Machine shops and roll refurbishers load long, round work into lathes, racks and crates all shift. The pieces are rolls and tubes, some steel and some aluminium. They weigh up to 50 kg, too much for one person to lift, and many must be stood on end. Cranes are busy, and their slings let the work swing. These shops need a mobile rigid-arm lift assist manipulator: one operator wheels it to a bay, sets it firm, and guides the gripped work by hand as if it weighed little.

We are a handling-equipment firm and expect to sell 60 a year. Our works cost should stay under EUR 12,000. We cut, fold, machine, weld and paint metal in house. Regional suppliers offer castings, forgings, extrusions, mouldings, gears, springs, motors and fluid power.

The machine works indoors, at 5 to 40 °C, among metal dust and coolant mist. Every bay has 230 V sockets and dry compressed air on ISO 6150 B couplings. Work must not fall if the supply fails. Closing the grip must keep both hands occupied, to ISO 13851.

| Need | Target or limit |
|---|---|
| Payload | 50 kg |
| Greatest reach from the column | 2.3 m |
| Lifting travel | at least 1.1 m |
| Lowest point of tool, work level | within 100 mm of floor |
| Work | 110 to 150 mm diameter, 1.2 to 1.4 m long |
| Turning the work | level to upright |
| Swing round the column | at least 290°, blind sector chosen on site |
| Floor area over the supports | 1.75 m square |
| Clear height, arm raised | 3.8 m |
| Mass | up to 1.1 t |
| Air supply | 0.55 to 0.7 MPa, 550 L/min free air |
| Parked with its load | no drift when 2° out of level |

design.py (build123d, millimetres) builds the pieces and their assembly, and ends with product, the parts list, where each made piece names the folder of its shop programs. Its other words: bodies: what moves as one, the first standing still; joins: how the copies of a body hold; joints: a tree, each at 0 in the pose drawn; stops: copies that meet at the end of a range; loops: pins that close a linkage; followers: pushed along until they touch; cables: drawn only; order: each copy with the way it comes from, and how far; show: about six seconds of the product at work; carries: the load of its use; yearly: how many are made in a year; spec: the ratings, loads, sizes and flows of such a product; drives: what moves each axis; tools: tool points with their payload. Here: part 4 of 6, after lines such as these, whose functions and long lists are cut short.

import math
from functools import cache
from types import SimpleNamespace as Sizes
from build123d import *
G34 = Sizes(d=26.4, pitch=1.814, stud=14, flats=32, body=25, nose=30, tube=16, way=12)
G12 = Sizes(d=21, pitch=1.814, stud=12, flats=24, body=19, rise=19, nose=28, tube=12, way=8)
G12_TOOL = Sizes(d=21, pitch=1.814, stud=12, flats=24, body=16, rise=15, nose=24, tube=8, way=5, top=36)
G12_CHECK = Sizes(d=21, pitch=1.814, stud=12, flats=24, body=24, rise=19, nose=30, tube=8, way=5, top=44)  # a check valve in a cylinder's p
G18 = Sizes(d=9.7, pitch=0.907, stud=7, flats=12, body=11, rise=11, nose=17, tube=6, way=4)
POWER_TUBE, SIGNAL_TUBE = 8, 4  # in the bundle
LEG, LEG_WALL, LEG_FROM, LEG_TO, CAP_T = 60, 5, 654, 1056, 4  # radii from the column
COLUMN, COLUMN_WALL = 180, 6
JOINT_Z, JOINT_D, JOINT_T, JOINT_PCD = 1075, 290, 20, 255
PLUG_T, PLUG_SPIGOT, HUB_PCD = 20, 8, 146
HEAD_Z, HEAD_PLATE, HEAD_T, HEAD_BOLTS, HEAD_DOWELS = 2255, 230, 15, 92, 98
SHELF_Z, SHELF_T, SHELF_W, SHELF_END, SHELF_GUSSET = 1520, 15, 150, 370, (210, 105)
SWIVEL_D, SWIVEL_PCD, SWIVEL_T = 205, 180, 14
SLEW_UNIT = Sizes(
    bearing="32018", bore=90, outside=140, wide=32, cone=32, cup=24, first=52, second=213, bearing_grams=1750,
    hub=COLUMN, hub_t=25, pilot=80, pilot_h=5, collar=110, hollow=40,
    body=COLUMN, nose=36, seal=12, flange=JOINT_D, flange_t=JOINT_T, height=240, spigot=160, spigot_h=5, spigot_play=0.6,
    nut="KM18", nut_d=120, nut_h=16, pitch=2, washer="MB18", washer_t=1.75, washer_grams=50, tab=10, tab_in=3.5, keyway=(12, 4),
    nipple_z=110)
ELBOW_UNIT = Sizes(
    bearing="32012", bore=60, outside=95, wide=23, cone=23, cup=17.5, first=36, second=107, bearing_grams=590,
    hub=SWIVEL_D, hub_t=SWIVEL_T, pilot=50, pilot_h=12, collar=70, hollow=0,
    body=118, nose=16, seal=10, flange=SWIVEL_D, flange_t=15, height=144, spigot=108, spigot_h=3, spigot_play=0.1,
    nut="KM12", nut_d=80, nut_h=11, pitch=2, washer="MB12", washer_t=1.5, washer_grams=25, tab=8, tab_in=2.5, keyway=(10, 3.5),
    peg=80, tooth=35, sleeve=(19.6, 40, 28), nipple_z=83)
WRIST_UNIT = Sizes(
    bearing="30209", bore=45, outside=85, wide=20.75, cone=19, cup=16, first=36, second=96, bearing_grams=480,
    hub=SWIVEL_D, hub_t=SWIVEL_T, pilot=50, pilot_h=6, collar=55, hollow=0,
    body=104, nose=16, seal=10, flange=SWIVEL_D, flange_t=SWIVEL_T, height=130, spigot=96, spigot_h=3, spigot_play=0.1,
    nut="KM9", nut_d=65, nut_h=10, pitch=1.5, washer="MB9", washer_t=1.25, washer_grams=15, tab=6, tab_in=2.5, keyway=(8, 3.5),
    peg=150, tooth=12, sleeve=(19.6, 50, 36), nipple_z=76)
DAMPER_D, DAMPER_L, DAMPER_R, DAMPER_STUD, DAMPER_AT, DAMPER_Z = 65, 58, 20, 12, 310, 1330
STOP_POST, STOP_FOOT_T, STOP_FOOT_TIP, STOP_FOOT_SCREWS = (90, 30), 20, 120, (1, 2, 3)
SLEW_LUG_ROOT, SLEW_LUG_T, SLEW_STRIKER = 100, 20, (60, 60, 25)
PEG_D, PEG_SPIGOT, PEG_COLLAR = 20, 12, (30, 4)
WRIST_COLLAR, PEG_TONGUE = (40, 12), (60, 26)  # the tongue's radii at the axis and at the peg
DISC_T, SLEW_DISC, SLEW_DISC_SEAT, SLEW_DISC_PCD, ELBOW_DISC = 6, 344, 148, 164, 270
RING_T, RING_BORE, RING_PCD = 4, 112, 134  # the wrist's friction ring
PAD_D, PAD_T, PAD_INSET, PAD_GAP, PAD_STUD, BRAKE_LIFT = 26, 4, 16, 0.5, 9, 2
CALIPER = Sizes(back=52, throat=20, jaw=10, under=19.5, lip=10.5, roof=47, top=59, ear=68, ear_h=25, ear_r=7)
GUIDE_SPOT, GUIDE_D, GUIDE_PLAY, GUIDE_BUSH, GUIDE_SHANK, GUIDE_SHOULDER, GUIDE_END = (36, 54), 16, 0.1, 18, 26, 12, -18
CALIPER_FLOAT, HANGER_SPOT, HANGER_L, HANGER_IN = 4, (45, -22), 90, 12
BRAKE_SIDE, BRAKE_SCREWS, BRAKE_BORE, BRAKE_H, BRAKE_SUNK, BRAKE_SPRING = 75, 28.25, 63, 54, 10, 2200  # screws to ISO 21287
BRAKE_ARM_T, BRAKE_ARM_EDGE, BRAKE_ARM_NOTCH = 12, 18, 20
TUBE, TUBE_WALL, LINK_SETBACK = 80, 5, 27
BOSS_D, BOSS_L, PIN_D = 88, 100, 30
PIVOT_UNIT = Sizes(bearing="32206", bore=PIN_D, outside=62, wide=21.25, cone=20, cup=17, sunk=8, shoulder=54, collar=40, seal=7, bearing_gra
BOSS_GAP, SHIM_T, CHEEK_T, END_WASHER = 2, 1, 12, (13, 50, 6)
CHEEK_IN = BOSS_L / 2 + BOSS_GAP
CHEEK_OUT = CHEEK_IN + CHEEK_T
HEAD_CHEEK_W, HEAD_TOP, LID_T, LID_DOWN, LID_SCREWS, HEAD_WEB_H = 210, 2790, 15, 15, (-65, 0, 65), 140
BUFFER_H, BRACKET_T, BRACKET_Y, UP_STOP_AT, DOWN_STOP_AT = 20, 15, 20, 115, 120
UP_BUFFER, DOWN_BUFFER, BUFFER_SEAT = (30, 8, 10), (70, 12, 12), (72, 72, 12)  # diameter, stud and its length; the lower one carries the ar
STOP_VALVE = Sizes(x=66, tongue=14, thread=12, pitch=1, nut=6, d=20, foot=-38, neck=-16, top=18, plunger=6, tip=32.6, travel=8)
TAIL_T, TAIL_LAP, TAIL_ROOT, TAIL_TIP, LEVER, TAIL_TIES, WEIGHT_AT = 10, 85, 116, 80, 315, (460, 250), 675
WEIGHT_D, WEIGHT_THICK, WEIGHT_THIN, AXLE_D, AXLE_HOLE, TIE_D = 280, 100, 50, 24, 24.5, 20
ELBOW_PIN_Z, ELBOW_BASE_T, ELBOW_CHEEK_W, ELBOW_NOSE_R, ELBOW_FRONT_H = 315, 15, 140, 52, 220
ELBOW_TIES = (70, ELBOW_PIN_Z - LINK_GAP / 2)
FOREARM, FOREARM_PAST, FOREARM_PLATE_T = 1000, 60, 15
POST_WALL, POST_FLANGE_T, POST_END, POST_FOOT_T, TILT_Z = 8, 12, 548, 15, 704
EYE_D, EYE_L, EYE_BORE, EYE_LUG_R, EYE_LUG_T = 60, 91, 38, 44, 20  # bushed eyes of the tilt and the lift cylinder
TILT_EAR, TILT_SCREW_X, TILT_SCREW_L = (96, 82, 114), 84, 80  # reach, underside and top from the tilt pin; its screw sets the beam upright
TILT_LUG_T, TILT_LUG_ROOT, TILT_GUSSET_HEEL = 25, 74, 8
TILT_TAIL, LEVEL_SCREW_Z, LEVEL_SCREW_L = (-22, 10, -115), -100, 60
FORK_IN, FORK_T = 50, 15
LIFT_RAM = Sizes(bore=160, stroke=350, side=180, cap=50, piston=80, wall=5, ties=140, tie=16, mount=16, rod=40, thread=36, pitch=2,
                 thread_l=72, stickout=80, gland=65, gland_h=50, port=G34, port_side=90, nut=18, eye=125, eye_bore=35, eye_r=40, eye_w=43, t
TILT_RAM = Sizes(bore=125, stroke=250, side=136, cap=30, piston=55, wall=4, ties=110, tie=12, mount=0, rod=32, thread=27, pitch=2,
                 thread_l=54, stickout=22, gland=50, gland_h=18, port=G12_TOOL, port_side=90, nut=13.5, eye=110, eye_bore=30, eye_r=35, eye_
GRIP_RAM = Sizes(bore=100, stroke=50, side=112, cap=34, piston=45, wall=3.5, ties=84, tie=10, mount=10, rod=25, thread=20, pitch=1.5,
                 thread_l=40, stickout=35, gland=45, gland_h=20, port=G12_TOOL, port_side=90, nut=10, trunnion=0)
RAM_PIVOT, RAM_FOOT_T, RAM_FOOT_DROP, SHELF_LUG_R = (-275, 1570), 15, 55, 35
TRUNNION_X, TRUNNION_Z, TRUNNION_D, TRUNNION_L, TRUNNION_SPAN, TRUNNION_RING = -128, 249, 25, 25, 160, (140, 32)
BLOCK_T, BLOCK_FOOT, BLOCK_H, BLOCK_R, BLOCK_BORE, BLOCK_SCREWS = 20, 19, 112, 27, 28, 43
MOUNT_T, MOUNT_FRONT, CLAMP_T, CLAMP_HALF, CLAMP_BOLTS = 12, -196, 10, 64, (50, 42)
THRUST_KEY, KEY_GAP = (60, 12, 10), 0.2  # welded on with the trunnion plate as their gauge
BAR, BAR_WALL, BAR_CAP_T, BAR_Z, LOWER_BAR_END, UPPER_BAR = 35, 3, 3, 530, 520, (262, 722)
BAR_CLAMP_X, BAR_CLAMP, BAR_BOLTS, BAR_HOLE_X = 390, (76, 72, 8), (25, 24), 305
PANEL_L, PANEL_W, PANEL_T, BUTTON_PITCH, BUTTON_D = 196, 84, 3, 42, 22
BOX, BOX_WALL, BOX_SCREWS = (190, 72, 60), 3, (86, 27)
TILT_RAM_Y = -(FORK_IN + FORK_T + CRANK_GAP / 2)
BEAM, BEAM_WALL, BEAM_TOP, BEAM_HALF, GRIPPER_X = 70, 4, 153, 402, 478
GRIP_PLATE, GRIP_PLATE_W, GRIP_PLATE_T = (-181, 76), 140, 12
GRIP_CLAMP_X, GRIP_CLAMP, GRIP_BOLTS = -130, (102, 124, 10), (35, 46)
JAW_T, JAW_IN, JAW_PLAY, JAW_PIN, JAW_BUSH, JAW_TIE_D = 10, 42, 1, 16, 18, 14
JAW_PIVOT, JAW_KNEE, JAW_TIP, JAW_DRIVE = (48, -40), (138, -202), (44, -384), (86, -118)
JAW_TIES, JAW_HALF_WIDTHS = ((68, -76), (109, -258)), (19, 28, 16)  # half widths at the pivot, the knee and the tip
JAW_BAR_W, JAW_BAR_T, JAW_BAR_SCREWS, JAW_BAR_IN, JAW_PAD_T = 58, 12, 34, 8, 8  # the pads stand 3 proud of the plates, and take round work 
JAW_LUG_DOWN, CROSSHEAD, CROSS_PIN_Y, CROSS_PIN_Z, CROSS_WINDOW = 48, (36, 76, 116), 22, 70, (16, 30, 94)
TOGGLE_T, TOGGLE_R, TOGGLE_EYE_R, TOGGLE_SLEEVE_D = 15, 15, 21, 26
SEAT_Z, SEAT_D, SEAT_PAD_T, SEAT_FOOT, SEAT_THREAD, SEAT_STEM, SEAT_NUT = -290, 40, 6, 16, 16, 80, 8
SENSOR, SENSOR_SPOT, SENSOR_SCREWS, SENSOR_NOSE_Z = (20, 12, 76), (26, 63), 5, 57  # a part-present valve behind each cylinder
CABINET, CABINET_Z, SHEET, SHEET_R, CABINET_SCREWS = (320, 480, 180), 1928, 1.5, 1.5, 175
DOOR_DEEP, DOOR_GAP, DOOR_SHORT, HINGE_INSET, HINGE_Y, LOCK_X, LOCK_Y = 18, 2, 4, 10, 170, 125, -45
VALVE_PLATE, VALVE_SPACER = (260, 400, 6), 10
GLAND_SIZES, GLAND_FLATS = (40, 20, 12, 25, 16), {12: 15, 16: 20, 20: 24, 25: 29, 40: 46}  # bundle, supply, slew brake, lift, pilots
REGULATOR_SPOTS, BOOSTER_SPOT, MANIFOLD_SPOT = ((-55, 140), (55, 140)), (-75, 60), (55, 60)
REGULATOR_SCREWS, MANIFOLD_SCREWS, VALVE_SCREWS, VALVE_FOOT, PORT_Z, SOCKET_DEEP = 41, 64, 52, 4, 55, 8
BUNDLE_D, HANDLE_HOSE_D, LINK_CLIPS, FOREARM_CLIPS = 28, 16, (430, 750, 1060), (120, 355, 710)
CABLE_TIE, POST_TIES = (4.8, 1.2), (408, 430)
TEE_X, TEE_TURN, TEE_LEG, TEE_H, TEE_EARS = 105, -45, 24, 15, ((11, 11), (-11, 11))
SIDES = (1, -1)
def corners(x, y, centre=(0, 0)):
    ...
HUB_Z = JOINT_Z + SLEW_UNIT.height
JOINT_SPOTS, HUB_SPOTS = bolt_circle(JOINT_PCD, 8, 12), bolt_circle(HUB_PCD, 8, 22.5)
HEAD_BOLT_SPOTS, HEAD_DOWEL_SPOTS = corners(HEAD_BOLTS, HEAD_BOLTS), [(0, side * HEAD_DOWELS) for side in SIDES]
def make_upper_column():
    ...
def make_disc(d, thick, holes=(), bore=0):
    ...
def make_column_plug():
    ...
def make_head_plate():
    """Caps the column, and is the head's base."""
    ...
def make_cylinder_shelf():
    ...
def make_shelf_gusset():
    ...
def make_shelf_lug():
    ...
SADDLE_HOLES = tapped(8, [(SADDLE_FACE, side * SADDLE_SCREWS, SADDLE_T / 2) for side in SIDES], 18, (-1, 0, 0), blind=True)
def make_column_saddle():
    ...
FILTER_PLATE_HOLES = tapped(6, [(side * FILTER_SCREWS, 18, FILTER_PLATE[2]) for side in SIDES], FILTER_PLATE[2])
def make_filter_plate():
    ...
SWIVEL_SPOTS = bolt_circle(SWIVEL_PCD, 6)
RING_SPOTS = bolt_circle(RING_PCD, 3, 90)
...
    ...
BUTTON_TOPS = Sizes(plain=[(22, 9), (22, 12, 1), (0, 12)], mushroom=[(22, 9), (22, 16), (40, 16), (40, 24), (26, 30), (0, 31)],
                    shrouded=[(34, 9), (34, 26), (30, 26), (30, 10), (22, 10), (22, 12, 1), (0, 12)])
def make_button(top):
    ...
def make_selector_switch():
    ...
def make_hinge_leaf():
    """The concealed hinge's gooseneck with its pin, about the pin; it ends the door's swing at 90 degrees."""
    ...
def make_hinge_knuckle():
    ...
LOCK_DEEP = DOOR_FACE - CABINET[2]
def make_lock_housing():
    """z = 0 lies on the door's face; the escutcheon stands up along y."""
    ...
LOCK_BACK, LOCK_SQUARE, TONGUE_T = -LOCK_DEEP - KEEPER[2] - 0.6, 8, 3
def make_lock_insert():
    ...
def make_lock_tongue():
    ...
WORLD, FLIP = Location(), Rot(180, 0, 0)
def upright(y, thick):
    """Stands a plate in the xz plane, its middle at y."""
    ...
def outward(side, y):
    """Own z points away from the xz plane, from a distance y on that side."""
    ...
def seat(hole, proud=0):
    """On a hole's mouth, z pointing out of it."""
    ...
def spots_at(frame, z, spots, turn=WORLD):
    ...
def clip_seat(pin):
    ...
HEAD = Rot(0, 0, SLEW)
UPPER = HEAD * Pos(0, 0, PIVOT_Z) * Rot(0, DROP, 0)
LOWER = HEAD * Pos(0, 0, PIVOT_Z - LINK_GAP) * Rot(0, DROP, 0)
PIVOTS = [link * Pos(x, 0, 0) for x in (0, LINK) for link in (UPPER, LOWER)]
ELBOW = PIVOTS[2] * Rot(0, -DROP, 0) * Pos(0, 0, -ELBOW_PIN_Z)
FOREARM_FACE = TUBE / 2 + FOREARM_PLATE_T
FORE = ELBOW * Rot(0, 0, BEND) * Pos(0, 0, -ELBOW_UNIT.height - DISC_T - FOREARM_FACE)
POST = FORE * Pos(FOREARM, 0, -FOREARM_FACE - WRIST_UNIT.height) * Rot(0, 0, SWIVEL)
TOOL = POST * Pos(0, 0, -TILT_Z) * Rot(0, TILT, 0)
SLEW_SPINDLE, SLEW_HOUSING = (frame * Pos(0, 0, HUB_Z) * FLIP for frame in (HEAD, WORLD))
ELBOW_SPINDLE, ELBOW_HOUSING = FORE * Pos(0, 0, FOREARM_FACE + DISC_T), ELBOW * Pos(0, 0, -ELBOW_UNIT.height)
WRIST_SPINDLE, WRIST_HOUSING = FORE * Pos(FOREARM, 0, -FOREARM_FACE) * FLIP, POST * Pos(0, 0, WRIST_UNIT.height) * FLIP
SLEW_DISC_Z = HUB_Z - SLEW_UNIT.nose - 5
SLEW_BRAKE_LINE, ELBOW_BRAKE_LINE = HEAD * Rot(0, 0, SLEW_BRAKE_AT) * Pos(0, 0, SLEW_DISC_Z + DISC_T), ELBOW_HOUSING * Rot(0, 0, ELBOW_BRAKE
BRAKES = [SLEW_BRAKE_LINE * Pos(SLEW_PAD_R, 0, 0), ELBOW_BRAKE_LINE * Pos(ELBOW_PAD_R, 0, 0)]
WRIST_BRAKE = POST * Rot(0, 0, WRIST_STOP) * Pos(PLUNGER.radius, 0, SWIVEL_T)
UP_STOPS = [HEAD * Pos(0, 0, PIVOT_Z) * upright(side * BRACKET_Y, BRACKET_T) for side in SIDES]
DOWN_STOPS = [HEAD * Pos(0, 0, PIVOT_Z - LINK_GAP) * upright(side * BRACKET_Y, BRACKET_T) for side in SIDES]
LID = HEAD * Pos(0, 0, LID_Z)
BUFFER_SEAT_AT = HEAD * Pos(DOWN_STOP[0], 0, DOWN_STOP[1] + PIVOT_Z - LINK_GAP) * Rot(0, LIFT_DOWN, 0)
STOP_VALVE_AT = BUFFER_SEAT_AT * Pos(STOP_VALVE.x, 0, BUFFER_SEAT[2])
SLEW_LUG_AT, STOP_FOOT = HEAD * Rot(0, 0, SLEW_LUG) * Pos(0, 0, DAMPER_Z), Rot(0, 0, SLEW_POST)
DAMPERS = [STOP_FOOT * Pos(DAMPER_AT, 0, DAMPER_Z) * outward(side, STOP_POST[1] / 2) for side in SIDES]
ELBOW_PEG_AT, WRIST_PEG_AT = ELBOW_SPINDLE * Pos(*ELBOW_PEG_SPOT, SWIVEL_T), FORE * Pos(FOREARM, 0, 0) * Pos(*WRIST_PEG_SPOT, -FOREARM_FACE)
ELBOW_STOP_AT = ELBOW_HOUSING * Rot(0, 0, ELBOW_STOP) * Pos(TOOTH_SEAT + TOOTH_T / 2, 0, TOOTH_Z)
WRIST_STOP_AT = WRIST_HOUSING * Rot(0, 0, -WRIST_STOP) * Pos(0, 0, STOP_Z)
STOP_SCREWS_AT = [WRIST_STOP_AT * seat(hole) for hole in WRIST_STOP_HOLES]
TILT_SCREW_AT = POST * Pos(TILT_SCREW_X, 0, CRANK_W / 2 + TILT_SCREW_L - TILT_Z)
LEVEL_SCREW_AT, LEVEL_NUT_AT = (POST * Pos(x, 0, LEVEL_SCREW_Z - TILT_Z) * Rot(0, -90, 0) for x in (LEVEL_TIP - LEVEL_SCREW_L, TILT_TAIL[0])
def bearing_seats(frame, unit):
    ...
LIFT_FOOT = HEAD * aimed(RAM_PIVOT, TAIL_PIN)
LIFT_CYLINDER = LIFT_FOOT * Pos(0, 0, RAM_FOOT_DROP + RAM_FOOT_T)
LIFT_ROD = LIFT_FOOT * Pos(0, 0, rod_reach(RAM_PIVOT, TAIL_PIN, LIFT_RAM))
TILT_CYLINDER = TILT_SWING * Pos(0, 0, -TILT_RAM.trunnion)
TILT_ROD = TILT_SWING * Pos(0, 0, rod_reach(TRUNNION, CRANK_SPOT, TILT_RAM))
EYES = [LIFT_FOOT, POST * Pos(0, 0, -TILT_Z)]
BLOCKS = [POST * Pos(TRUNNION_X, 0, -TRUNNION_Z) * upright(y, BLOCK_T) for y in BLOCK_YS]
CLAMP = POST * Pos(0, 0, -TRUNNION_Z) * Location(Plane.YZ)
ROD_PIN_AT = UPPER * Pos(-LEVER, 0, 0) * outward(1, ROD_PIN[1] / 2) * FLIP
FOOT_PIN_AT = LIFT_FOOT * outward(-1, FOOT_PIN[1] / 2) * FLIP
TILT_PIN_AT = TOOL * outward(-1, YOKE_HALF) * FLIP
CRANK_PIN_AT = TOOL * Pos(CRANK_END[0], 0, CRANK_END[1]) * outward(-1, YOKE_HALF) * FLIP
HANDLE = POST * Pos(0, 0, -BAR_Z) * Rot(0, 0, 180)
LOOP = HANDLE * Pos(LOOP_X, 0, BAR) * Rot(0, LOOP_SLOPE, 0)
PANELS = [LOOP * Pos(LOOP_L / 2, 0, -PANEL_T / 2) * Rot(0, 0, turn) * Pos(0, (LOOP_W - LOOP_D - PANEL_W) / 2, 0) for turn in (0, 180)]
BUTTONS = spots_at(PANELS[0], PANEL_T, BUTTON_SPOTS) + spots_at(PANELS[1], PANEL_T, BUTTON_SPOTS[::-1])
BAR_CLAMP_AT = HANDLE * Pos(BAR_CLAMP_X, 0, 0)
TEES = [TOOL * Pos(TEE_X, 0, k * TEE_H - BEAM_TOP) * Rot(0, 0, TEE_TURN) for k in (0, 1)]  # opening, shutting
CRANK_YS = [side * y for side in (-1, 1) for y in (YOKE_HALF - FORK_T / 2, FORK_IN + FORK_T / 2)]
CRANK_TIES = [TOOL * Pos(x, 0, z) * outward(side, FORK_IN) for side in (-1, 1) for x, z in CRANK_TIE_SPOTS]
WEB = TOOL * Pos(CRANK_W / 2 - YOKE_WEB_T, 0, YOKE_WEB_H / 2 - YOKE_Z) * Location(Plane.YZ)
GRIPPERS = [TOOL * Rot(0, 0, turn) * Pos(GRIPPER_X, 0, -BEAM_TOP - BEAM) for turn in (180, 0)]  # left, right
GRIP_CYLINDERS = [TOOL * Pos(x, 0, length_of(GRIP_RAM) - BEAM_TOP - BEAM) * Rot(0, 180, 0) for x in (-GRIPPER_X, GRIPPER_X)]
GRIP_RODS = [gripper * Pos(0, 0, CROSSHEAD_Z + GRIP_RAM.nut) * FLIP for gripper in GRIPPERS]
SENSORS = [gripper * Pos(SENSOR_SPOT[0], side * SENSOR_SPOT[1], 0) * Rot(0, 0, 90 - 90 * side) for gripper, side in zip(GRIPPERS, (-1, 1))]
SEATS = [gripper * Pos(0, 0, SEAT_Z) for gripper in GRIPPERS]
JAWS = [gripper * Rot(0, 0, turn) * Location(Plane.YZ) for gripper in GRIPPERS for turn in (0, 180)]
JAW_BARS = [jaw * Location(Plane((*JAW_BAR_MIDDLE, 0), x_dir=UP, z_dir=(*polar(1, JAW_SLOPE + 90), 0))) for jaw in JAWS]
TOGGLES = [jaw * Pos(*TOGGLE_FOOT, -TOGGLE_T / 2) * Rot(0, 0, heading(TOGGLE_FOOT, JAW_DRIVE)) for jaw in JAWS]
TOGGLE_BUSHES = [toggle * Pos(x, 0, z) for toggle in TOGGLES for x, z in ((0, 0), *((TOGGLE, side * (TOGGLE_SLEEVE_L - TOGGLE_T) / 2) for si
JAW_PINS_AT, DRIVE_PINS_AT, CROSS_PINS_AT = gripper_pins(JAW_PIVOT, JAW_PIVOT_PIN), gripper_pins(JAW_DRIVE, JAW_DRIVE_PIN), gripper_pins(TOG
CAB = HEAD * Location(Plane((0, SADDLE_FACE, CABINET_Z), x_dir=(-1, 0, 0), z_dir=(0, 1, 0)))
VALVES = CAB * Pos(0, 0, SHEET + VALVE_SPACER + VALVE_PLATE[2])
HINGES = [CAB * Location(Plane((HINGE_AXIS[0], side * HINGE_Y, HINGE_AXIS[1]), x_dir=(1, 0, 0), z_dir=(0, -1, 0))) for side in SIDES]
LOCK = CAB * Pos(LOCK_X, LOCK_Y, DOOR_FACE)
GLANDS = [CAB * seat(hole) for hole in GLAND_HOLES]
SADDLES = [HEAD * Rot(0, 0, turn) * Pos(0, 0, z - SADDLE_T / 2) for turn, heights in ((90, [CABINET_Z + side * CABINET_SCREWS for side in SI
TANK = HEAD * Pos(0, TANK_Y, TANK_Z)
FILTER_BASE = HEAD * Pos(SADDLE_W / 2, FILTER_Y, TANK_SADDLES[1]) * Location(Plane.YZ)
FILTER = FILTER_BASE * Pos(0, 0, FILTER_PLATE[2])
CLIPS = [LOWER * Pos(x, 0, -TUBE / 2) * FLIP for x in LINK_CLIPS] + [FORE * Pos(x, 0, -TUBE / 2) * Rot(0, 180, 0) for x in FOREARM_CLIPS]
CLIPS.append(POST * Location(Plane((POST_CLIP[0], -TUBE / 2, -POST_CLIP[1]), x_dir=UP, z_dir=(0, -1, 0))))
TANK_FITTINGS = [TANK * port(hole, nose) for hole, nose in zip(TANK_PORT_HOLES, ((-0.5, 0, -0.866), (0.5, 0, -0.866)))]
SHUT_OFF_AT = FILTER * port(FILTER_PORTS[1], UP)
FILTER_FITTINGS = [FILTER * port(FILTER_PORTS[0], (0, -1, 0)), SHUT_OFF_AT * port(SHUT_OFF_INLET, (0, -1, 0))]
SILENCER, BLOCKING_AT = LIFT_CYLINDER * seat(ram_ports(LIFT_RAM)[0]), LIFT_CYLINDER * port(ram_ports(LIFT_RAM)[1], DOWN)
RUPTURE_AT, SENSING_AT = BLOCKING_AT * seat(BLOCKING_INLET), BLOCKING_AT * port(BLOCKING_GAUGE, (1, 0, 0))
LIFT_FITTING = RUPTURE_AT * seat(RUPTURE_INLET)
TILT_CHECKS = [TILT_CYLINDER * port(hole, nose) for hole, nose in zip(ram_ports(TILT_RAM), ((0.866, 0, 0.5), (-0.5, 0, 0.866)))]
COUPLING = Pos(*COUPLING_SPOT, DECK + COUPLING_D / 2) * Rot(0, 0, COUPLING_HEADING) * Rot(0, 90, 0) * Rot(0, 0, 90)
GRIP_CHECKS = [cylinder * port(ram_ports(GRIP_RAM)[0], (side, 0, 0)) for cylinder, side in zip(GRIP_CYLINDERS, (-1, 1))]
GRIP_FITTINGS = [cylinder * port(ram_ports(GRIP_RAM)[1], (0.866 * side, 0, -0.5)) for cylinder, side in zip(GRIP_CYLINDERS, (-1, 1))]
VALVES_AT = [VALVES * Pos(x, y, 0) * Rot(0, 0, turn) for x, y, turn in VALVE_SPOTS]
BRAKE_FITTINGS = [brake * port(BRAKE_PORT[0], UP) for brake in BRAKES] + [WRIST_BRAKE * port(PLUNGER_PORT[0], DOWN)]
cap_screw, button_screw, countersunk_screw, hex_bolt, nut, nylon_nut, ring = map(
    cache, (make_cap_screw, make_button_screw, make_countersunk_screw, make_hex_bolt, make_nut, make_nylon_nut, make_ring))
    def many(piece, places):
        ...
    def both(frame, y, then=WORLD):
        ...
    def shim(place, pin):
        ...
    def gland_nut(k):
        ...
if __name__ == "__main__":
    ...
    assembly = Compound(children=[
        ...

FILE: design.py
        SLEW_HOUSING * Pos(0, 0, SLEW_UNIT.nose + 1) * make_lip_seal(SLEW_UNIT),  # Slew seal-1
        SLEW_SPINDLE * Pos(0, 0, SLEW_UNIT.second + SLEW_UNIT.wide) * make_tab_washer(SLEW_UNIT),  # Slew tab washer-1
        SLEW_SPINDLE * Pos(0, 0, nut_seat(SLEW_UNIT)) * make_lock_nut(SLEW_UNIT),  # Slew lock nut-1
        *many(cap_screw(12, 35), spots_at(SLEW_SPINDLE, SLEW_UNIT.hub_t - 13, HUB_SPOTS)),  # Slew spindle screw
        SLEW_LUG_AT * Pos(0, 0, -SLEW_LUG_T / 2) * make_slew_stop_lug(),  # Slew stop lug-1
        SLEW_LUG_AT * Pos(DAMPER_AT, 0, 0) * upright(0, SLEW_STRIKER[2]) * make_slew_striker(),  # Slew striker-1
        STOP_FOOT * Pos(0, 0, JOINT_Z + JOINT_T) * make_slew_stop_foot(),  # Slew stop foot-1
        STOP_FOOT * Pos(DAMPER_AT, 0, STOP_POST_Z) * make_slew_stop_post(),  # Slew stop post-1
        *many(make_damper(), DAMPERS),  # Slew damper
        *many(cap_screw(16, 80), spots_at(WORLD, STOP_POST_Z, [JOINT_SPOTS[k] for k in STOP_FOOT_SCREWS])),  # Slew stop screw

        Pos(0, 0, SLEW_DISC_Z) * make_slew_brake_disc(),  # Slew brake disc-1
        *many(button_screw(8, 16), spots_at(WORLD, SLEW_DISC_Z + DISC_T, SLEW_DISC_SPOTS)),  # Slew disc screw
        *many(make_grease_nipple(), [SLEW_HOUSING * seat(SLEW_HOUSING_HOLES[-1]), ELBOW_HOUSING * seat(ELBOW_HOUSING_HOLES[-1]), WRIST_HOUSING * seat(WRIST_HOUSING_HOLES[-1])]),  # Grease nipple
        # Brakes of slew and elbow
        SLEW_BRAKE_LINE * Pos(0, 0, BRAKE_TOP) * make_slew_brake_arm(),  # Slew brake arm-1
        ELBOW_BRAKE_LINE * Pos(0, 0, BRAKE_TOP) * make_elbow_brake_arm(),  # Elbow brake arm-1
        *many(make_brake_caliper(), BRAKES),  # Brake caliper
        *many(make_brake_cylinder(), BRAKES),  # Brake cylinder
        *many(make_brake_plunger(), BRAKES),  # Brake plunger
        *many(make_backing_pad(), [brake * Pos(0, 0, -DISC_T - PAD_GAP - PAD_T) for brake in BRAKES]),  # Backing pad
        *many(cap_screw(6, 55), [place for brake in BRAKES for place in spots_at(brake, CALIPER.top + BRAKE_H - BRAKE_SUNK, BRAKE_SPOTS)]),  # Brake screw
        *many(make_bush(GUIDE_D, GUIDE_BUSH, CALIPER.ear_h), [place for brake in BRAKES for place in spots_at(brake, -CALIPER.under, GUIDE_SPOTS)]),  # Caliper bush
        *many(make_caliper_guide_pin(), [place for brake in BRAKES for place in spots_at(brake, BRAKE_TOP, GUIDE_SPOTS, FLIP)]),  # Caliper guide pin
        *many(cap_screw(12, 30), [place for brake in BRAKES for place in spots_at(brake, BRAKE_TOP + BRAKE_ARM_T, GUIDE_SPOTS)]),  # Guide pin screw
        *many(make_stud(6, HANGER_L), [brake * Pos(*HANGER_SPOT, CALIPER.top - HANGER_IN + HANGER_L) for brake in BRAKES]),  # Caliper hanger
        *many(nylon_nut(6), [brake * Pos(*HANGER_SPOT, BRAKE_TOP + BRAKE_ARM_T) for brake in BRAKES]),  # Caliper hanger nut
        *many(make_elbow_fitting(G18), BRAKE_FITTINGS),  # Brake fitting
        # Slewing column
        HEAD * Pos(0, 0, HUB_Z) * make_column_plug(),  # Column plug-1
        HEAD * Pos(0, 0, HUB_Z + PLUG_T) * make_upper_column(),  # Upper column-1
        *many(make_head_plate(), [HEAD * Pos(0, 0, HEAD_Z - HEAD_T), HEAD * Pos(0, 0, HEAD_FLOOR) * FLIP]),  # Head plate
        HEAD * Rot(0, 0, 180) * Pos(0, 0, SHELF_Z - SHELF_T) * make_cylinder_shelf(),  # Cylinder shelf-1
        HEAD * Pos(-COLUMN / 2, 0, SHELF_Z - SHELF_T) * Rot(0, 180, 0) * upright(0, SHELF_T) * make_shelf_gusset(),  # Shelf gusset-1
        *many(make_shelf_lug(), [HEAD * Pos(RAM_PIVOT[0], 0, RAM_PIVOT[1]) * upright(side * (FORK_IN + FORK_T / 2), FORK_T) for side in SIDES]),  # Shelf lug
        *many(make_column_saddle(), SADDLES),  # Column saddle
        FILTER_BASE * make_filter_plate(),  # Filter plate-1
        # Head
        *many(make_head_cheek(), [HEAD * Rot(0, 0, turn) * Pos(0, -CHEEK_IN, HEAD_FLOOR) * Rot(90, 0, 0) for turn in (180, 0)]),  # Head cheek
        HEAD * Pos(6 - HEAD_CHEEK_W / 2, 0, HEAD_FLOOR + HEAD_WEB_H / 2) * Location(Plane.YZ) * make_head_web(),  # Head web-1
        LID * make_head_lid(),  # Head lid-1
        *many(countersunk_screw(8, 25), [LID * seat(hole, CHEEK_T) for hole in LID_HOLES]),  # Lid screw
        *many(make_upper_stop_bracket(), UP_STOPS),  # Upper stop bracket
        *many(make_lower_stop_bracket(), DOWN_STOPS),  # Lower stop bracket
        *many(make_buffer(*UP_BUFFER), [place * seat(UP_STOP_HOLES[0]) for place in UP_STOPS]),  # Lift buffer
        BUFFER_SEAT_AT * make_buffer_seat(),  # Buffer seat-1
        BUFFER_SEAT_AT * seat(BUFFER_SEAT_HOLES[0]) * make_buffer(*DOWN_BUFFER),  # Lower lift buffer-1
        STOP_VALVE_AT * make_lower_stop_valve(),  # Lower stop valve-1
        STOP_VALVE_AT * make_lower_stop_plunger(),  # Lower stop plunger-1
        STOP_VALVE_AT * nut(STOP_VALVE.thread, STOP_VALVE.nut),  # Lower stop valve nut-1
        *many(make_spring_pin(10, 24), spots_at(HEAD, HEAD_Z - 12, HEAD_DOWEL_SPOTS)),  # Head dowel
        *many(cap_screw(16, 50), spots_at(HEAD, HEAD_FLOOR, HEAD_BOLT_SPOTS)),  # Head screw
        *many(nut(16), spots_at(HEAD, HEAD_Z - HEAD_T, HEAD_BOLT_SPOTS, FLIP)),  # Head nut
        # Parallelogram
        *many(make_link_tube(), [UPPER, LOWER]),  # Link tube
        *many(make_buffer_striker(), [UPPER * Pos(UP_STOP_AT, 0, TUBE / 2), LOWER * Pos(DOWN_STOP_AT, 0, -TUBE / 2) * FLIP]),  # Buffer striker
        *many(make_link_boss(), [pivot * outward(1, -BOSS_L / 2) for pivot in PIVOTS]),  # Link boss
        *many(make_cone(PIVOT_UNIT), [place for pivot in PIVOTS for place in both(pivot, CONE_BACK, FLIP)]),  # Pivot bearing inner ring
        *many(make_cup(PIVOT_UNIT), [place for pivot in PIVOTS for place in both(pivot, CONE_BACK, FLIP)]),  # Pivot bearing outer ring
        *many(make_lip_seal(PIVOT_UNIT), [place for pivot in PIVOTS for place in both(pivot, BOSS_L / 2 - 0.5, FLIP)]),  # Pivot seal
        *many(make_bearing_spacer(), [pivot * outward(1, -SPACER_L / 2) for pivot in PIVOTS]),  # Bearing spacer
        *many(make_pivot_sleeve(), [place for pivot in PIVOTS for place in both(pivot, CONE_BACK)]),  # Pivot sleeve
        *many(ring(PIVOT_UNIT.collar + 0.1, END_WASHER[1], SHIM_T), [place for pivot in PIVOTS for place in both(pivot, CHEEK_OUT)]),  # Pivot support washer
        *many(make_pivot_pin(), [pivot * outward(1, -PIVOT_PIN_L / 2) for pivot in PIVOTS]),  # Pivot pin
        *many(make_end_washer(), [place for pivot in PIVOTS for place in both(pivot, PIVOT_END)] + both(UPPER * Pos(-WEIGHT_AT, 0, 0), WEIGHT_HALF)),  # End washer
        *many(hex_bolt(12, 25), [place for pivot in PIVOTS for place in both(pivot, PIVOT_END + END_WASHER[2])]),  # Pivot bolt with thread lock
        *many(make_tail_plate(), both(UPPER, TUBE / 2)),  # Tail plate
        *many(make_tail_tie(), [UPPER * Pos(-x, 0, 0) * outward(1, -TUBE / 2) for x in TAIL_TIES]),  # Tail tie
        *many(countersunk_screw(8, 25), [UPPER * Pos(-x, 0, 0) * outward(side, TUBE / 2 + TAIL_T) for side in SIDES for x in TAIL_TIES]),  # Tail tie screw
        UPPER * Pos(-WEIGHT_AT, 0, 0) * outward(1, -AXLE_L / 2) * make_counterweight_axle(),  # Counterweight axle-1
        UPPER * Pos(-WEIGHT_AT, 0, 0) * outward(1, -TUBE / 2) * make_middle_counterweight(),  # Middle counterweight-1
        UPPER * Pos(-WEIGHT_AT, 0, 0) * outward(1, TUBE / 2 + TAIL_T) * make_thick_counterweight(),  # Thick counterweight-1
        *many(make_thin_counterweight(), [UPPER * Pos(-WEIGHT_AT, 0, 0) * outward(-1, TUBE / 2 + TAIL_T + k * WEIGHT_THIN) for k in (0, 1)]),  # Thin counterweight
        *many(hex_bolt(12, 25), both(UPPER * Pos(-WEIGHT_AT, 0, 0), WEIGHT_HALF + END_WASHER[2])),  # Counterweight bolt with thread lock
        # Lift cylinder
        LIFT_CYLINDER * make_ram_caps(LIFT_RAM),  # Lift cylinder caps-1
        LIFT_CYLINDER * Pos(0, 0, LIFT_RAM.cap) * make_ram_barrel(LIFT_RAM),  # Lift cylinder barrel-1
        LIFT_ROD * Pos(0, 0, -rod_shoulder(LIFT_RAM)) * make_ram_rod(LIFT_RAM),  # Lift cylinder rod-1
        LIFT_ROD * nut(LIFT_RAM.thread, LIFT_RAM.nut),  # Lift rod nut-1
        LIFT_ROD * Pos(0, 0, LIFT_RAM.nut) * make_rod_eye(LIFT_RAM),  # Lift rod eye-1
        LIFT_FOOT * Pos(0, 0, RAM_FOOT_DROP) * make_cylinder_foot(),  # Cylinder foot-1
        LIFT_FOOT * upright(0, EYE_LUG_T) * make_cylinder_lug(),  # Cylinder lug-1
        *many(cap_screw(16, 35), spots_at(LIFT_FOOT, RAM_FOOT_DROP, LIFT_TIE_SPOTS, FLIP)),  # Cylinder foot screw
        *many(make_pivot_eye(), [eye * outward(1, -EYE_L / 2) for eye in EYES]),  # Pivot eye
        *many(make_flanged_bush(), [place for eye in EYES for place in both(eye, EYE_L / 2)]),  # Flanged bush
        FOOT_PIN_AT * make_cylinder_foot_pin(),  # Cylinder foot pin-1
        ROD_PIN_AT * make_rod_eye_pin(),  # Rod eye pin-1
        shim(ROD_PIN_AT, ROD_PIN),  # Rod pin shim-1
        *[shim(*pin) for pin in ((FOOT_PIN_AT, FOOT_PIN), (TILT_PIN_AT, TILT_PIN), (CRANK_PIN_AT, CRANK_PIN))],  # Pin shim
        ROD_PIN_AT * clip_seat(ROD_PIN) * make_circlip(ROD_PIN[0]),  # Rod pin circlip-1
        *many(make_rod_eye_spacer(), both(UPPER * Pos(-LEVER, 0, 0), TUBE / 2 - EYE_SPACER_L - 0.2)),  # Rod eye spacer
        *many(make_circlip(PIN_D), [FOOT_PIN_AT * clip_seat(FOOT_PIN), TILT_PIN_AT * clip_seat(TILT_PIN), CRANK_PIN_AT * clip_seat(CRANK_PIN)]),  # Pin circlip
        *many(make_elbow_fitting(G12), TANK_FITTINGS + FILTER_FITTINGS),  # Main fitting
        BLOCKING_AT * make_blocking_valve(),  # Blocking valve-1
        SENSING_AT * make_load_sensing_valve(),  # Load sensing valve-1
        RUPTURE_AT * make_rupture_valve(),  # Hose rupture valve-1
        LIFT_FITTING * make_straight_fitting(G34),  # Lift fitting-1
        SILENCER * make_silencer(),  # Silencer-1
        # Elbow
        ELBOW * make_elbow_base(),  # Elbow base-1
        *many(make_elbow_cheek(), [ELBOW * Rot(0, 0, turn) * Pos(0, -CHEEK_IN, 0) * Rot(90, 0, 0) for turn in (180, 0)]),  # Elbow cheek
        ELBOW * Pos(ELBOW_CHEEK_W / 2 - CHEEK_T, 0, ELBOW_BASE_T + ELBOW_FRONT_H / 2) * Location(Plane.YZ) * make_elbow_front_plate(),  # Elbow front plate-1
        *many(make_cheek_tie(), [ELBOW * Pos(0, 0, z) * outward(1, -CHEEK_IN) for z in ELBOW_TIES]),  # Cheek tie
        *many(countersunk_screw(8, 25), [ELBOW * Pos(0, 0, z) * outward(side, CHEEK_OUT) for side in SIDES for z in ELBOW_TIES]),  # Cheek tie screw
        ELBOW_HOUSING * make_elbow_housing(),  # Elbow housing-1
        ELBOW_SPINDLE * make_elbow_spindle(),  # Elbow spindle-1
        *many(make_cone(ELBOW_UNIT), bearing_seats(ELBOW_HOUSING, ELBOW_UNIT)),  # Elbow bearing cone
        *many(make_cup(ELBOW_UNIT), bearing_seats(ELBOW_HOUSING, ELBOW_UNIT)),  # Elbow bearing cup
        ELBOW_HOUSING * Pos(0, 0, ELBOW_UNIT.nose + 1) * make_lip_seal(ELBOW_UNIT),  # Elbow seal-1
        ELBOW_SPINDLE * Pos(0, 0, ELBOW_UNIT.second + ELBOW_UNIT.wide) * make_tab_washer(ELBOW_UNIT),  # Elbow tab washer-1
        ELBOW_SPINDLE * Pos(0, 0, nut_seat(ELBOW_UNIT)) * make_lock_nut(ELBOW_UNIT),  # Elbow lock nut-1
        ELBOW_STOP_AT * make_elbow_stop(),  # Elbow stop-1
        *many(cap_screw(10, 35), [ELBOW_STOP_AT * seat(hole) for hole in TOOTH_HOLES]),  # Elbow stop screw
        ELBOW_PEG_AT * make_elbow_stop_peg(),  # Elbow stop peg-1
        ELBOW_PEG_AT * Pos(0, 0, PEG_COLLAR[1]) * ring(*ELBOW_UNIT.sleeve),  # Elbow buffer sleeve-1
        FORE * Pos(*ELBOW_PEG_SPOT, TUBE / 2) * FLIP * cap_screw(12, 40),  # Elbow peg screw-1
        *many(cap_screw(10, 45), spots_at(ELBOW, ELBOW_BASE_T, SWIVEL_SPOTS[:2] + SWIVEL_SPOTS[4:])),  # Elbow screw
        *many(cap_screw(10, 40), spots_at(ELBOW, ELBOW_BASE_T, SWIVEL_SPOTS[2:4])),  # Brake arm screw
        *many(nylon_nut(10), spots_at(ELBOW, -ELBOW_UNIT.flange_t, SWIVEL_SPOTS[:2] + SWIVEL_SPOTS[4:], FLIP)),  # Elbow nut
        # Forearm
        FORE * make_forearm(),  # Forearm-1
        *many(make_forearm_cap(), [FORE * Pos(x, 0, 0) * Location(Plane.YZ) for x in (-FOREARM_PAST - CAP_T, FOREARM + FOREARM_PAST)]),  # Forearm cap
        FORE * Pos(0, 0, TUBE / 2) * make_forearm_root_plate(),  # Forearm root plate-1
        FORE * Pos(FOREARM, 0, -FOREARM_FACE) * make_forearm_tip_plate(),  # Forearm tip plate-1
        FORE * Pos(0, 0, FOREARM_FACE) * make_elbow_brake_disc(),  # Elbow brake disc-1
        ELBOW_SPINDLE * Pos(*SWIVEL_SPOTS[0], SWIVEL_T) * cap_screw(10, 30),  # Short root screw-1
        *many(cap_screw(10, 50), spots_at(ELBOW_SPINDLE, SWIVEL_T, SWIVEL_SPOTS[1:])),  # Root screw
        *many(nylon_nut(10), spots_at(FORE, TUBE / 2, SWIVEL_SPOTS[1:], FLIP)),  # Root nut
        *many(cap_screw(10, 25), spots_at(FORE * Pos(FOREARM, 0, 0), -TUBE / 2, TIP_BOLT_SPOTS)),  # Tip screw
        *many(make_hose_clip(), CLIPS),  # Hose clip
        *many(button_screw(5, 8), [clip * Pos(0, 0, 2) for clip in CLIPS]),  # Hose clip screw
        # Wrist
        WRIST_SPINDLE * make_wrist_spindle(),  # Wrist spindle-1
        WRIST_HOUSING * make_wrist_housing(),  # Wrist housing-1
        *many(make_cone(WRIST_UNIT), bearing_seats(WRIST_HOUSING, WRIST_UNIT)),  # Wrist bearing cone
        *many(make_cup(WRIST_UNIT), bearing_seats(WRIST_HOUSING, WRIST_UNIT)),  # Wrist bearing cup
        WRIST_HOUSING * Pos(0, 0, WRIST_UNIT.nose + 1) * make_lip_seal(WRIST_UNIT),  # Wrist seal-1
        WRIST_SPINDLE * Pos(0, 0, WRIST_UNIT.second + WRIST_UNIT.wide) * make_tab_washer(WRIST_UNIT),  # Wrist tab washer-1
        WRIST_SPINDLE * Pos(0, 0, nut_seat(WRIST_UNIT)) * make_lock_nut(WRIST_UNIT),  # Wrist lock nut-1
        WRIST_STOP_AT * make_wrist_stop(),  # Wrist stop-1
        *many(countersunk_screw(8, 20), STOP_SCREWS_AT),  # Stop saddle screw
        WRIST_PEG_AT * make_wrist_stop_peg(),  # Wrist stop peg-1
        WRIST_PEG_AT * Pos(0, 0, -FOREARM_PLATE_T) * FLIP * cap_screw(12, 30),  # Stop screw-1
        WRIST_PEG_AT * Pos(0, 0, WRIST_COLLAR[1]) * ring(*WRIST_UNIT.sleeve),  # Stop buffer sleeve-1
        WRIST_SPINDLE * Pos(0, 0, SWIVEL_T) * make_wrist_brake_ring(),  # Wrist brake ring-1
        *many(countersunk_screw(5, 12), spots_at(WRIST_SPINDLE, SWIVEL_T + RING_T, RING_SPOTS)),  # Brake ring screw
        WRIST_BRAKE * make_plunger_body(),  # Wrist brake cylinder-1
        WRIST_BRAKE * make_plunger_rod(),  # Wrist brake plunger-1
        # Post
        POST * FLIP * make_post_flange(),  # Post flange-1
        *many(cap_screw(10, 40), spots_at(POST, -POST_FLANGE_T, SWIVEL_SPOTS, FLIP)),  # Post screw
        *many(nylon_nut(10), spots_at(POST, SWIVEL_T, SWIVEL_SPOTS)),  # Post nut
        POST * Rot(0, 90, 0) * make_post(),  # Post-1
        POST * Pos(0, 0, -POST_END - POST_FOOT_T) * make_post_foot(),  # Post foot-1
        EYES[1] * upright(0, TILT_LUG_T) * make_tilt_lug(),  # Tilt lug-1
        *many(make_tilt_gusset(), [EYES[1] * Rot(0, 0, side * 90) * Pos(TILT_LUG_T / 2, 0, 0) * upright(0, TILT_LUG_T) for side in SIDES]),  # Tilt gusset
        TILT_SCREW_AT * hex_bolt(12, TILT_SCREW_L),  # Tilt stop screw-1
        POST * Pos(TILT_SCREW_X, 0, TILT_EAR[1] - TILT_Z) * FLIP * nut(12),  # Tilt stop nut-1
        LEVEL_SCREW_AT * hex_bolt(12, LEVEL_SCREW_L),  # Level stop screw-1
        LEVEL_NUT_AT * nut(12),  # Level stop nut-1
        *many(make_cable_tie(), [POST * Pos(0, 0, -z) for z in POST_TIES]),  # Cable tie
        # Tilt cylinder
        CLAMP * Pos(0, 0, -TUBE / 2 - MOUNT_T) * make_trunnion_plate(),  # Trunnion plate-1
        *many(make_thrust_key(), spots_at(CLAMP, -TUBE / 2, [(0, side * ((BLOCK_H + THRUST_KEY[1]) / 2 + KEY_GAP)) for side in SIDES], FLIP)),  # Thrust key
        CLAMP * Pos(0, 0, TUBE / 2) * make_post_clamp(),  # Post clamp-1
        *many(hex_bolt(10, 100), spots_at(CLAMP, TUBE / 2 + CLAMP_T, corners(*CLAMP_BOLTS))),  # Post clamp bolt
        *many(make_trunnion_block(), BLOCKS),  # Trunnion block
        *many(make_bush(TRUNNION_D, BLOCK_BORE, BLOCK_T), BLOCKS),  # Trunnion bush
        *many(cap_screw(10, 30), spots_at(CLAMP, -TUBE / 2 - MOUNT_T - BLOCK_FOOT, BLOCK_SCREW_SPOTS, FLIP)),  # Trunnion screw
        TILT_CYLINDER * make_ram_caps(TILT_RAM),  # Tilt cylinder caps-1
        TILT_CYLINDER * Pos(0, 0, TILT_RAM.cap) * make_ram_barrel(TILT_RAM),  # Tilt cylinder barrel-1
        TILT_ROD * Pos(0, 0, -rod_shoulder(TILT_RAM)) * make_ram_rod(TILT_RAM),  # Tilt cylinder rod-1
        TILT_ROD * nut(TILT_RAM.thread, TILT_RAM.nut),  # Tilt rod nut-1
        TILT_ROD * Pos(0, 0, TILT_RAM.nut) * make_rod_eye(TILT_RAM),  # Tilt rod eye-1
        *many(make_signal_fitting(G12_CHECK), TILT_CHECKS + GRIP_CHECKS),  # Port check valve
        # Handle
        HANDLE * make_lower_handle_bar(),  # Lower handle bar-1
        HANDLE * Pos(0, 0, BAR) * make_upper_handle_bar(),  # Upper handle bar-1
        *many(make_bar_cap(), [HANDLE * Pos(x, 0, z) * Location(Plane.YZ) for x, z in ((LOWER_BAR_END, 0), (UPPER_BAR[0] - BAR_CAP_T, BAR), (UPPER_BAR[1], BAR))]),  # Bar cap
        *many(make_bar_clamp(), [BAR_CLAMP_AT * Pos(0, 0, z) for z in (1.5 * BAR, -BAR / 2 - BAR_CLAMP[2])]),  # Bar clamp
        *many(cap_screw(8, 100), spots_at(BAR_CLAMP_AT, 1.5 * BAR + BAR_CLAMP[2], corners(*BAR_BOLTS))),  # Bar clamp screw
        *many(nylon_nut(8), spots_at(BAR_CLAMP_AT, -BAR / 2 - BAR_CLAMP[2], corners(*BAR_BOLTS), FLIP)),  # Bar clamp nut
        LOOP * make_handle_loop(),  # Handle loop-1
        *many(make_button_panel(), PANELS),  # Button panel
        *many(make_button_box(), PANELS),  # Button box
        *many(button_screw(5, 12), [place for panel in PANELS for place in spots_at(panel, PANEL_T, corners(*BOX_SCREWS))]),  # Button box screw

        BUTTONS[0] * make_button(BUTTON_TOPS.mushroom),  # Emergency stop button-1
        BUTTONS[1] * make_button(BUTTON_TOPS.plain),  # Reset button-1
        *many(make_button(BUTTON_TOPS.plain), BUTTONS[2:5]),  # Push button
        BUTTONS[5] * make_button(BUTTON_TOPS.shrouded),  # Release button-1
        BUTTONS[6] * make_selector_switch(),  # Tilt switch-1
        BUTTONS[7] * make_selector_switch(),  # Brake switch-1
        *many(nut(BUTTON_D, 5), [button * Pos(0, 0, -PANEL_T) * FLIP for button in BUTTONS] + [LOCK * Pos(0, 0, -SHEET) * FLIP]),  # Panel nut
        # Beam
        *many(make_crank_plate(), [TOOL * upright(y, FORK_T) for y in CRANK_YS]),  # Crank plate
        TOOL * Pos(0, 0, -BEAM_TOP) * make_yoke_base(),  # Yoke base-1
        WEB * make_middle_yoke_web(),  # Middle yoke web-1
        *many(make_outer_yoke_web(), [WEB * Pos(side * TILT_RAM_Y, 0, 0) for side in SIDES]),  # Outer yoke web
        *many(make_crank_spacer(), [tie * Pos(0, 0, FORK_T) for tie in CRANK_TIES]),  # Crank spacer
        *many(button_screw(8, 80), [tie * Pos(0, 0, CRANK_PIN[1]) for tie in CRANK_TIES]),  # Crank screw
        *many(nylon_nut(8), [tie * FLIP for tie in CRANK_TIES]),  # Crank nut
        TILT_PIN_AT * make_tilt_pin(),  # Tilt pin-1
        CRANK_PIN_AT * make_crank_pin(),  # Crank pin-1
        TOOL * Pos(0, 0, -BEAM_TOP - BEAM / 2) * make_beam(),  # Beam-1
        *many(make_beam_cap(), [TOOL * Pos(x, 0, -BEAM_TOP - BEAM / 2) * Location(Plane.YZ) for x in (-BEAM_HALF - CAP_T, BEAM_HALF)]),  # Beam cap
        *many(make_tee(), TEES),  # Grip tee
        *many(cap_screw(4, 35), spots_at(TEES[1], TEE_H, TEE_EARS)),  # Tee screw
        # Grippers
        *many(make_gripper_plate(), [gripper * Pos(0, 0, -GRIP_PLATE_T) for gripper in GRIPPERS]),  # Gripper plate
        *many(make_gripper_lug(), [jaw * Pos(0, 0, z) for jaw in JAWS[::2] for z in (JAW_LUG_OUT - JAW_T, -JAW_LUG_OUT)]),  # Gripper lug
        *many(make_gripper_clamp(), [gripper * Pos(GRIP_CLAMP_X, 0, BEAM) for gripper in GRIPPERS]),  # Gripper clamp
        *many(cap_screw(10, 110), [place for gripper in GRIPPERS for place in spots_at(gripper, BEAM + GRIP_CLAMP[2], GRIP_BOLT_SPOTS)]),  # Gripper clamp screw
        *many(nylon_nut(10), [place for gripper in GRIPPERS for place in spots_at(gripper, -GRIP_PLATE_T, GRIP_BOLT_SPOTS, FLIP)]),  # Gripper clamp nut
        *many(make_ram_caps(GRIP_RAM), GRIP_CYLINDERS),  # Grip cylinder caps
        *many(make_ram_barrel(GRIP_RAM), [cylinder * Pos(0, 0, GRIP_RAM.cap) for cylinder in GRIP_CYLINDERS]),  # Grip cylinder barrel
        *many(make_ram_rod(GRIP_RAM), [rod * Pos(0, 0, -rod_shoulder(GRIP_RAM)) for rod in GRIP_RODS]),  # Grip cylinder rod
        *many(button_screw(10, 25), [place for gripper in GRIPPERS for place in spots_at(gripper, -GRIP_PLATE_T, GRIP_TIE_SPOTS, FLIP)]),  # Grip cylinder screw
        *many(make_signal_fitting(G12_TOOL), GRIP_FITTINGS),  # Tool fitting
        *many(make_part_present_valve(), SENSORS),  # Part-present valve
        *many(cap_screw(4, 20), [sensor * Pos(side * SENSOR_SCREWS, 0, -GRIP_PLATE_T) * FLIP for sensor in SENSORS for side in SIDES]),  # Part-present valve screw
        *many(nut(GRIP_RAM.thread, GRIP_RAM.nut), GRIP_RODS),  # Grip rod nut
        *many(make_crosshead(), [jaw * Pos(0, CROSSHEAD_Z, -CROSSHEAD[0] / 2) for jaw in JAWS[::2]]),  # Crosshead
        *many(make_work_seat(), SEATS),  # Work seat
        *many(make_disc(SEAT_D, SEAT_PAD_T), SEATS),  # Work seat pad
        *many(nut(SEAT_THREAD, SEAT_NUT), [gripper * Pos(0, 0, CROSSHEAD_Z - CROSSHEAD[2]) * FLIP for gripper in GRIPPERS]),  # Work seat nut
        *many(make_toggle_link(), TOGGLES),  # Toggle link
        *many(make_bush(JAW_PIN, JAW_BUSH, TOGGLE_T), TOGGLE_BUSHES),  # Toggle bush
        *many(make_toggle_sleeve(), [jaw * Pos(*JAW_DRIVE, -TOGGLE_SLEEVE_L / 2) for jaw in JAWS]),  # Toggle sleeve
        *many(make_jaw_plate(), [jaw * Pos(0, 0, z) for jaw in JAWS for z in (JAW_IN, -JAW_OUT)]),  # Jaw plate
        *many(make_bush(JAW_PIN, JAW_BUSH, JAW_T), [jaw * Pos(*JAW_PIVOT, z) for jaw in JAWS for z in (JAW_IN, -JAW_OUT)]),  # Jaw bush
        *many(make_jaw_tie(), [place for jaw in JAWS for place in spots_at(jaw, -JAW_IN, JAW_TIES)]),  # Jaw tie
        *many(make_jaw_bar(), [bar * Pos(0, 0, -JAW_BAR_T / 2) for bar in JAW_BARS]),  # Jaw bar
        *many(make_jaw_pad(), [bar * Pos(0, 0, JAW_BAR_T / 2) for bar in JAW_BARS]),  # Jaw pad
        *many(button_screw(6, 20), [place for jaw in JAWS for z, turn in ((JAW_OUT, WORLD), (-JAW_OUT, FLIP)) for place in spots_at(jaw, z, [*JAW_TIES, *JAW_BAR_SPOTS], turn)]),  # Jaw screw
        *many(make_jaw_pivot_pin(), JAW_PINS_AT),  # Jaw pivot pin
        *many(make_jaw_drive_pin(), DRIVE_PINS_AT),  # Jaw drive pin
        *many(make_crosshead_pin(), CROSS_PINS_AT),  # Crosshead pin
        *[shim(place, pin) for places, pin in ((JAW_PINS_AT, JAW_PIVOT_PIN), (DRIVE_PINS_AT, JAW_DRIVE_PIN)) for place in places],  # Jaw pin shim
        *many(make_circlip(JAW_PIN), [place * clip_seat(pin) for places, pin in ((JAW_PINS_AT, JAW_PIVOT_PIN), (DRIVE_PINS_AT, JAW_DRIVE_PIN), (CROSS_PINS_AT, CROSSHEAD_PIN)) for place in places]),  # E-clip
        # Cabinet
        CAB * make_cabinet(),  # Cabinet-1
        CAB * Pos(0, 0, DOOR_FACE) * Rot(0, 180, 0) * make_cabinet_door(),  # Cabinet door-1
        *many(make_hinge_leaf(), HINGES),  # Door hinge leaf
        *many(make_hinge_knuckle(), HINGES),  # Door hinge knuckle
        LOCK * Pos((CABINET[0] - KEEPER[0]) / 2 - SHEET - LOCK_X, 0, -LOCK_DEEP - KEEPER[2]) * make_lock_keeper(),  # Lock keeper-1
        LOCK * make_lock_housing(),  # Door lock housing-1
        LOCK * make_lock_insert(),  # Door lock insert-1
        LOCK * make_lock_tongue(),  # Door lock tongue-1
        LOCK * Pos(0, 0, LOCK_BACK - TONGUE_T) * FLIP * button_screw(5, 8),  # Tongue screw-1
        VALVES * Pos(0, 0, -VALVE_PLATE[2]) * make_valve_plate(),  # Valve plate-1
        *many(ring(8.4, 18, VALVE_SPACER), spots_at(CAB, SHEET, CABINET_SPOTS)),  # Valve plate spacer
        *many(cap_screw(8, 30), spots_at(VALVES, 0, CABINET_SPOTS)),  # Cabinet screw
        *many(make_regulator(), spots_at(VALVES, 0, REGULATOR_SPOTS)),  # Balance regulator
        VALVES * Pos(*BOOSTER_SPOT, 0) * make_regulator(piloted=True),  # Booster regulator-1
        VALVES * Pos(*MANIFOLD_SPOT, 0) * make_manifold(),  # Manifold-1
        VALVES_AT[0] * make_pilot_valve(SELECTOR_PORTS),  # Pressure selector valve-1
        VALVES_AT[1] * make_pilot_valve(LATCH_PORTS),  # Load latch valve-1
        VALVES_AT[2] * make_pilot_valve(INTERLOCK_PORTS),  # Release interlock valve-1
        VALVES_AT[3] * make_pilot_valve(GRIP_PORTS),  # Grip valve-1
        VALVES_AT[4] * make_pilot_valve(HOLD_PORTS),  # Grip hold valve-1
        VALVES_AT[5] * make_pilot_valve(TILT_PORTS),  # Tilt valve-1
        VALVES_AT[6] * make_pilot_valve(BRAKE_PORTS),  # Brake valve-1
        VALVES_AT[7] * make_pilot_valve(LOWERING_PORTS),  # Lowering valve-1
        VALVES_AT[8] * make_pilot_valve(CLAMP_PORTS),  # Clamp sensing valve-1
        VALVES_AT[9] * make_pilot_valve(SUPPLY_PORTS),  # Supply sensing valve-1
        VALVES_AT[10] * make_pilot_valve(RESTRICTOR_PORTS),  # Lift speed valve-1
        *many(cap_screw(5, 10), spots_at(VALVES, VALVE_FOOT, VALVE_SCREW_SPOTS)),  # Valve screw
        GLANDS[0] * make_gland(GLAND_SIZES[0], BUNDLE_D + 0.5),  # Bundle gland-1
        GLANDS[0] * Pos(0, 0, -SHEET) * FLIP * gland_nut(0),  # Bundle gland nut-1
        GLANDS[1] * make_gland(GLAND_SIZES[1], G12.tube + 0.5),  # Supply gland-1
        GLANDS[1] * Pos(0, 0, -SHEET) * FLIP * gland_nut(1),  # Supply gland nut-1
        GLANDS[2] * make_gland(GLAND_SIZES[2], G18.tube + 0.5),  # Brake gland-1
        GLANDS[2] * Pos(0, 0, -SHEET) * FLIP * gland_nut(2),  # Brake gland nut-1
        GLANDS[3] * make_gland(GLAND_SIZES[3], G34.tube + 0.5),  # Lift gland-1
        GLANDS[3] * Pos(0, 0, -SHEET) * FLIP * gland_nut(3),  # Lift gland nut-1
        GLANDS[4] * make_gland(GLAND_SIZES[4], 2 * SIGNAL_TUBE + 1.5),  # Pilot gland-1
        GLANDS[4] * Pos(0, 0, -SHEET) * FLIP * gland_nut(4),  # Pilot gland nut-1
        # Air supply
        TANK * make_air_receiver(),  # Air receiver-1
        TANK * seat(TANK_PORT_HOLES[2]) * make_safety_valve(),  # Safety valve-1
        *many(cap_screw(8, 20), [saddle * seat(hole, 5) for saddle in SADDLES[2:] for hole in SADDLE_HOLES]),  # Receiver screw
        FILTER * make_filter_head(),  # Filter head-1
        SHUT_OFF_AT * make_shut_off_valve(),  # Shut-off valve-1
        *many(make_filter_bowl(), [FILTER * Pos(x, -32, FILTER_OUT) * Rot(90, 0, 0) for x in FILTER_BOWLS]),  # Filter bowl
        *many(cap_screw(6, 10), [FILTER_BASE * seat(hole, 4) for hole in FILTER_PLATE_HOLES]),  # Filter screw
        COUPLING * make_supply_coupling(),  # Supply coupling-1
    ])


# ---------------------------------------------------------------- what each piece is

YELLOW, BLACK = "#f4cb16 paint", "blackened steel"
S235, S355, ALLOY = "mild steel S235", "structural steel S355", "alloy steel 42CrMo4"


def made(names, material, finish):
    return {name: {"folder": name.lower().replace(" ", "_"), "material": material, "finish": finish} for name in names.split(", ")}


def standard(names, size, finish=BLACK):
    return {name: {"bought": size, "finish": finish} for name in names.split(", ")}


def bought(name, sold_as, material, finish, grams, threads=(), **more):
    return {name: {"bought": sold_as, "material": material, "finish": finish, "grams": grams, **({"threads": list(threads)} if threads else {}), **more}}


def thread(d, pitch, start, end, male=True):
    return [{"male": male, "d": d, "pitch": pitch, "from": [0, 0, start], "to": [0, 0, end]}]


def threads_in(holes):
    return [{"male": False, "d": h["d"], "pitch": h["pitch"], "from": list(h["at"]), "to": list(Vector(h["at"]) + Vector(h["along"]) * h["deep"])} for h in holes]


def bearing_pieces(name, unit, inner="cone", outer="cup"):
    bearing = f"tapered roller bearing {unit.bearing}, {unit.bore} x {unit.outside} x {unit.wide}"
    return {**bought(f"{name} bearing {inner}", bearing, "bearing steel 100Cr6", "steel", round(0.65 * unit.bearing_grams)),
            **bought(f"{name} bearing {outer}", bearing, "bearing steel 100Cr6", "steel", round(0.35 * unit.bearing_grams)),
            **bought(f"{name} seal", f"shaft seal DIN 3760 {unit.collar} x {unit.outside} x {unit.seal}", "rubber NBR", "black rubber", round(0.05 * unit.outside * unit.seal))}


def swivel_pieces(name, unit):
    return {**bearing_pieces(name, unit),
            **bought(f"{name} tab washer", f"tab washer DIN 5406 {unit.washer}", "steel", "steel", unit.washer_grams),
            **bought(f"{name} lock nut", f"lock nut DIN 981 {unit.nut}", "steel", "steel", round(0.003 * unit.nut_h * (unit.nut_d ** 2 - unit.bore ** 2) * 1.6), thread(unit.bore, unit.pitch, 0, unit.nut_h, False))}


def ram_pieces(name, ram, grams):
    sold_as = f"{'low-friction ' * (ram is LIFT_RAM)}tie-rod air cylinder with magnet, bore {ram.bore}, stroke {ram.stroke}, rod {ram.rod}, 1 MPa{', adjustable end cushions 48' * (ram is LIFT_RAM)}"
    shoulder = rod_shoulder(ram)
    return {**bought(f"{name} cylinder caps", sold_as, "aluminium", "#1c1c20 paint", grams[0], threads_in(ram_ports(ram) + ram_mounts(ram))),
            **bought(f"{name} cylinder barrel", sold_as, "aluminium", "aluminium", grams[1]),
            **bought(f"{name} cylinder rod", sold_as, "steel", "chrome", grams[2], thread(ram.thread, ram.pitch, shoulder, shoulder + ram.thread_l))}
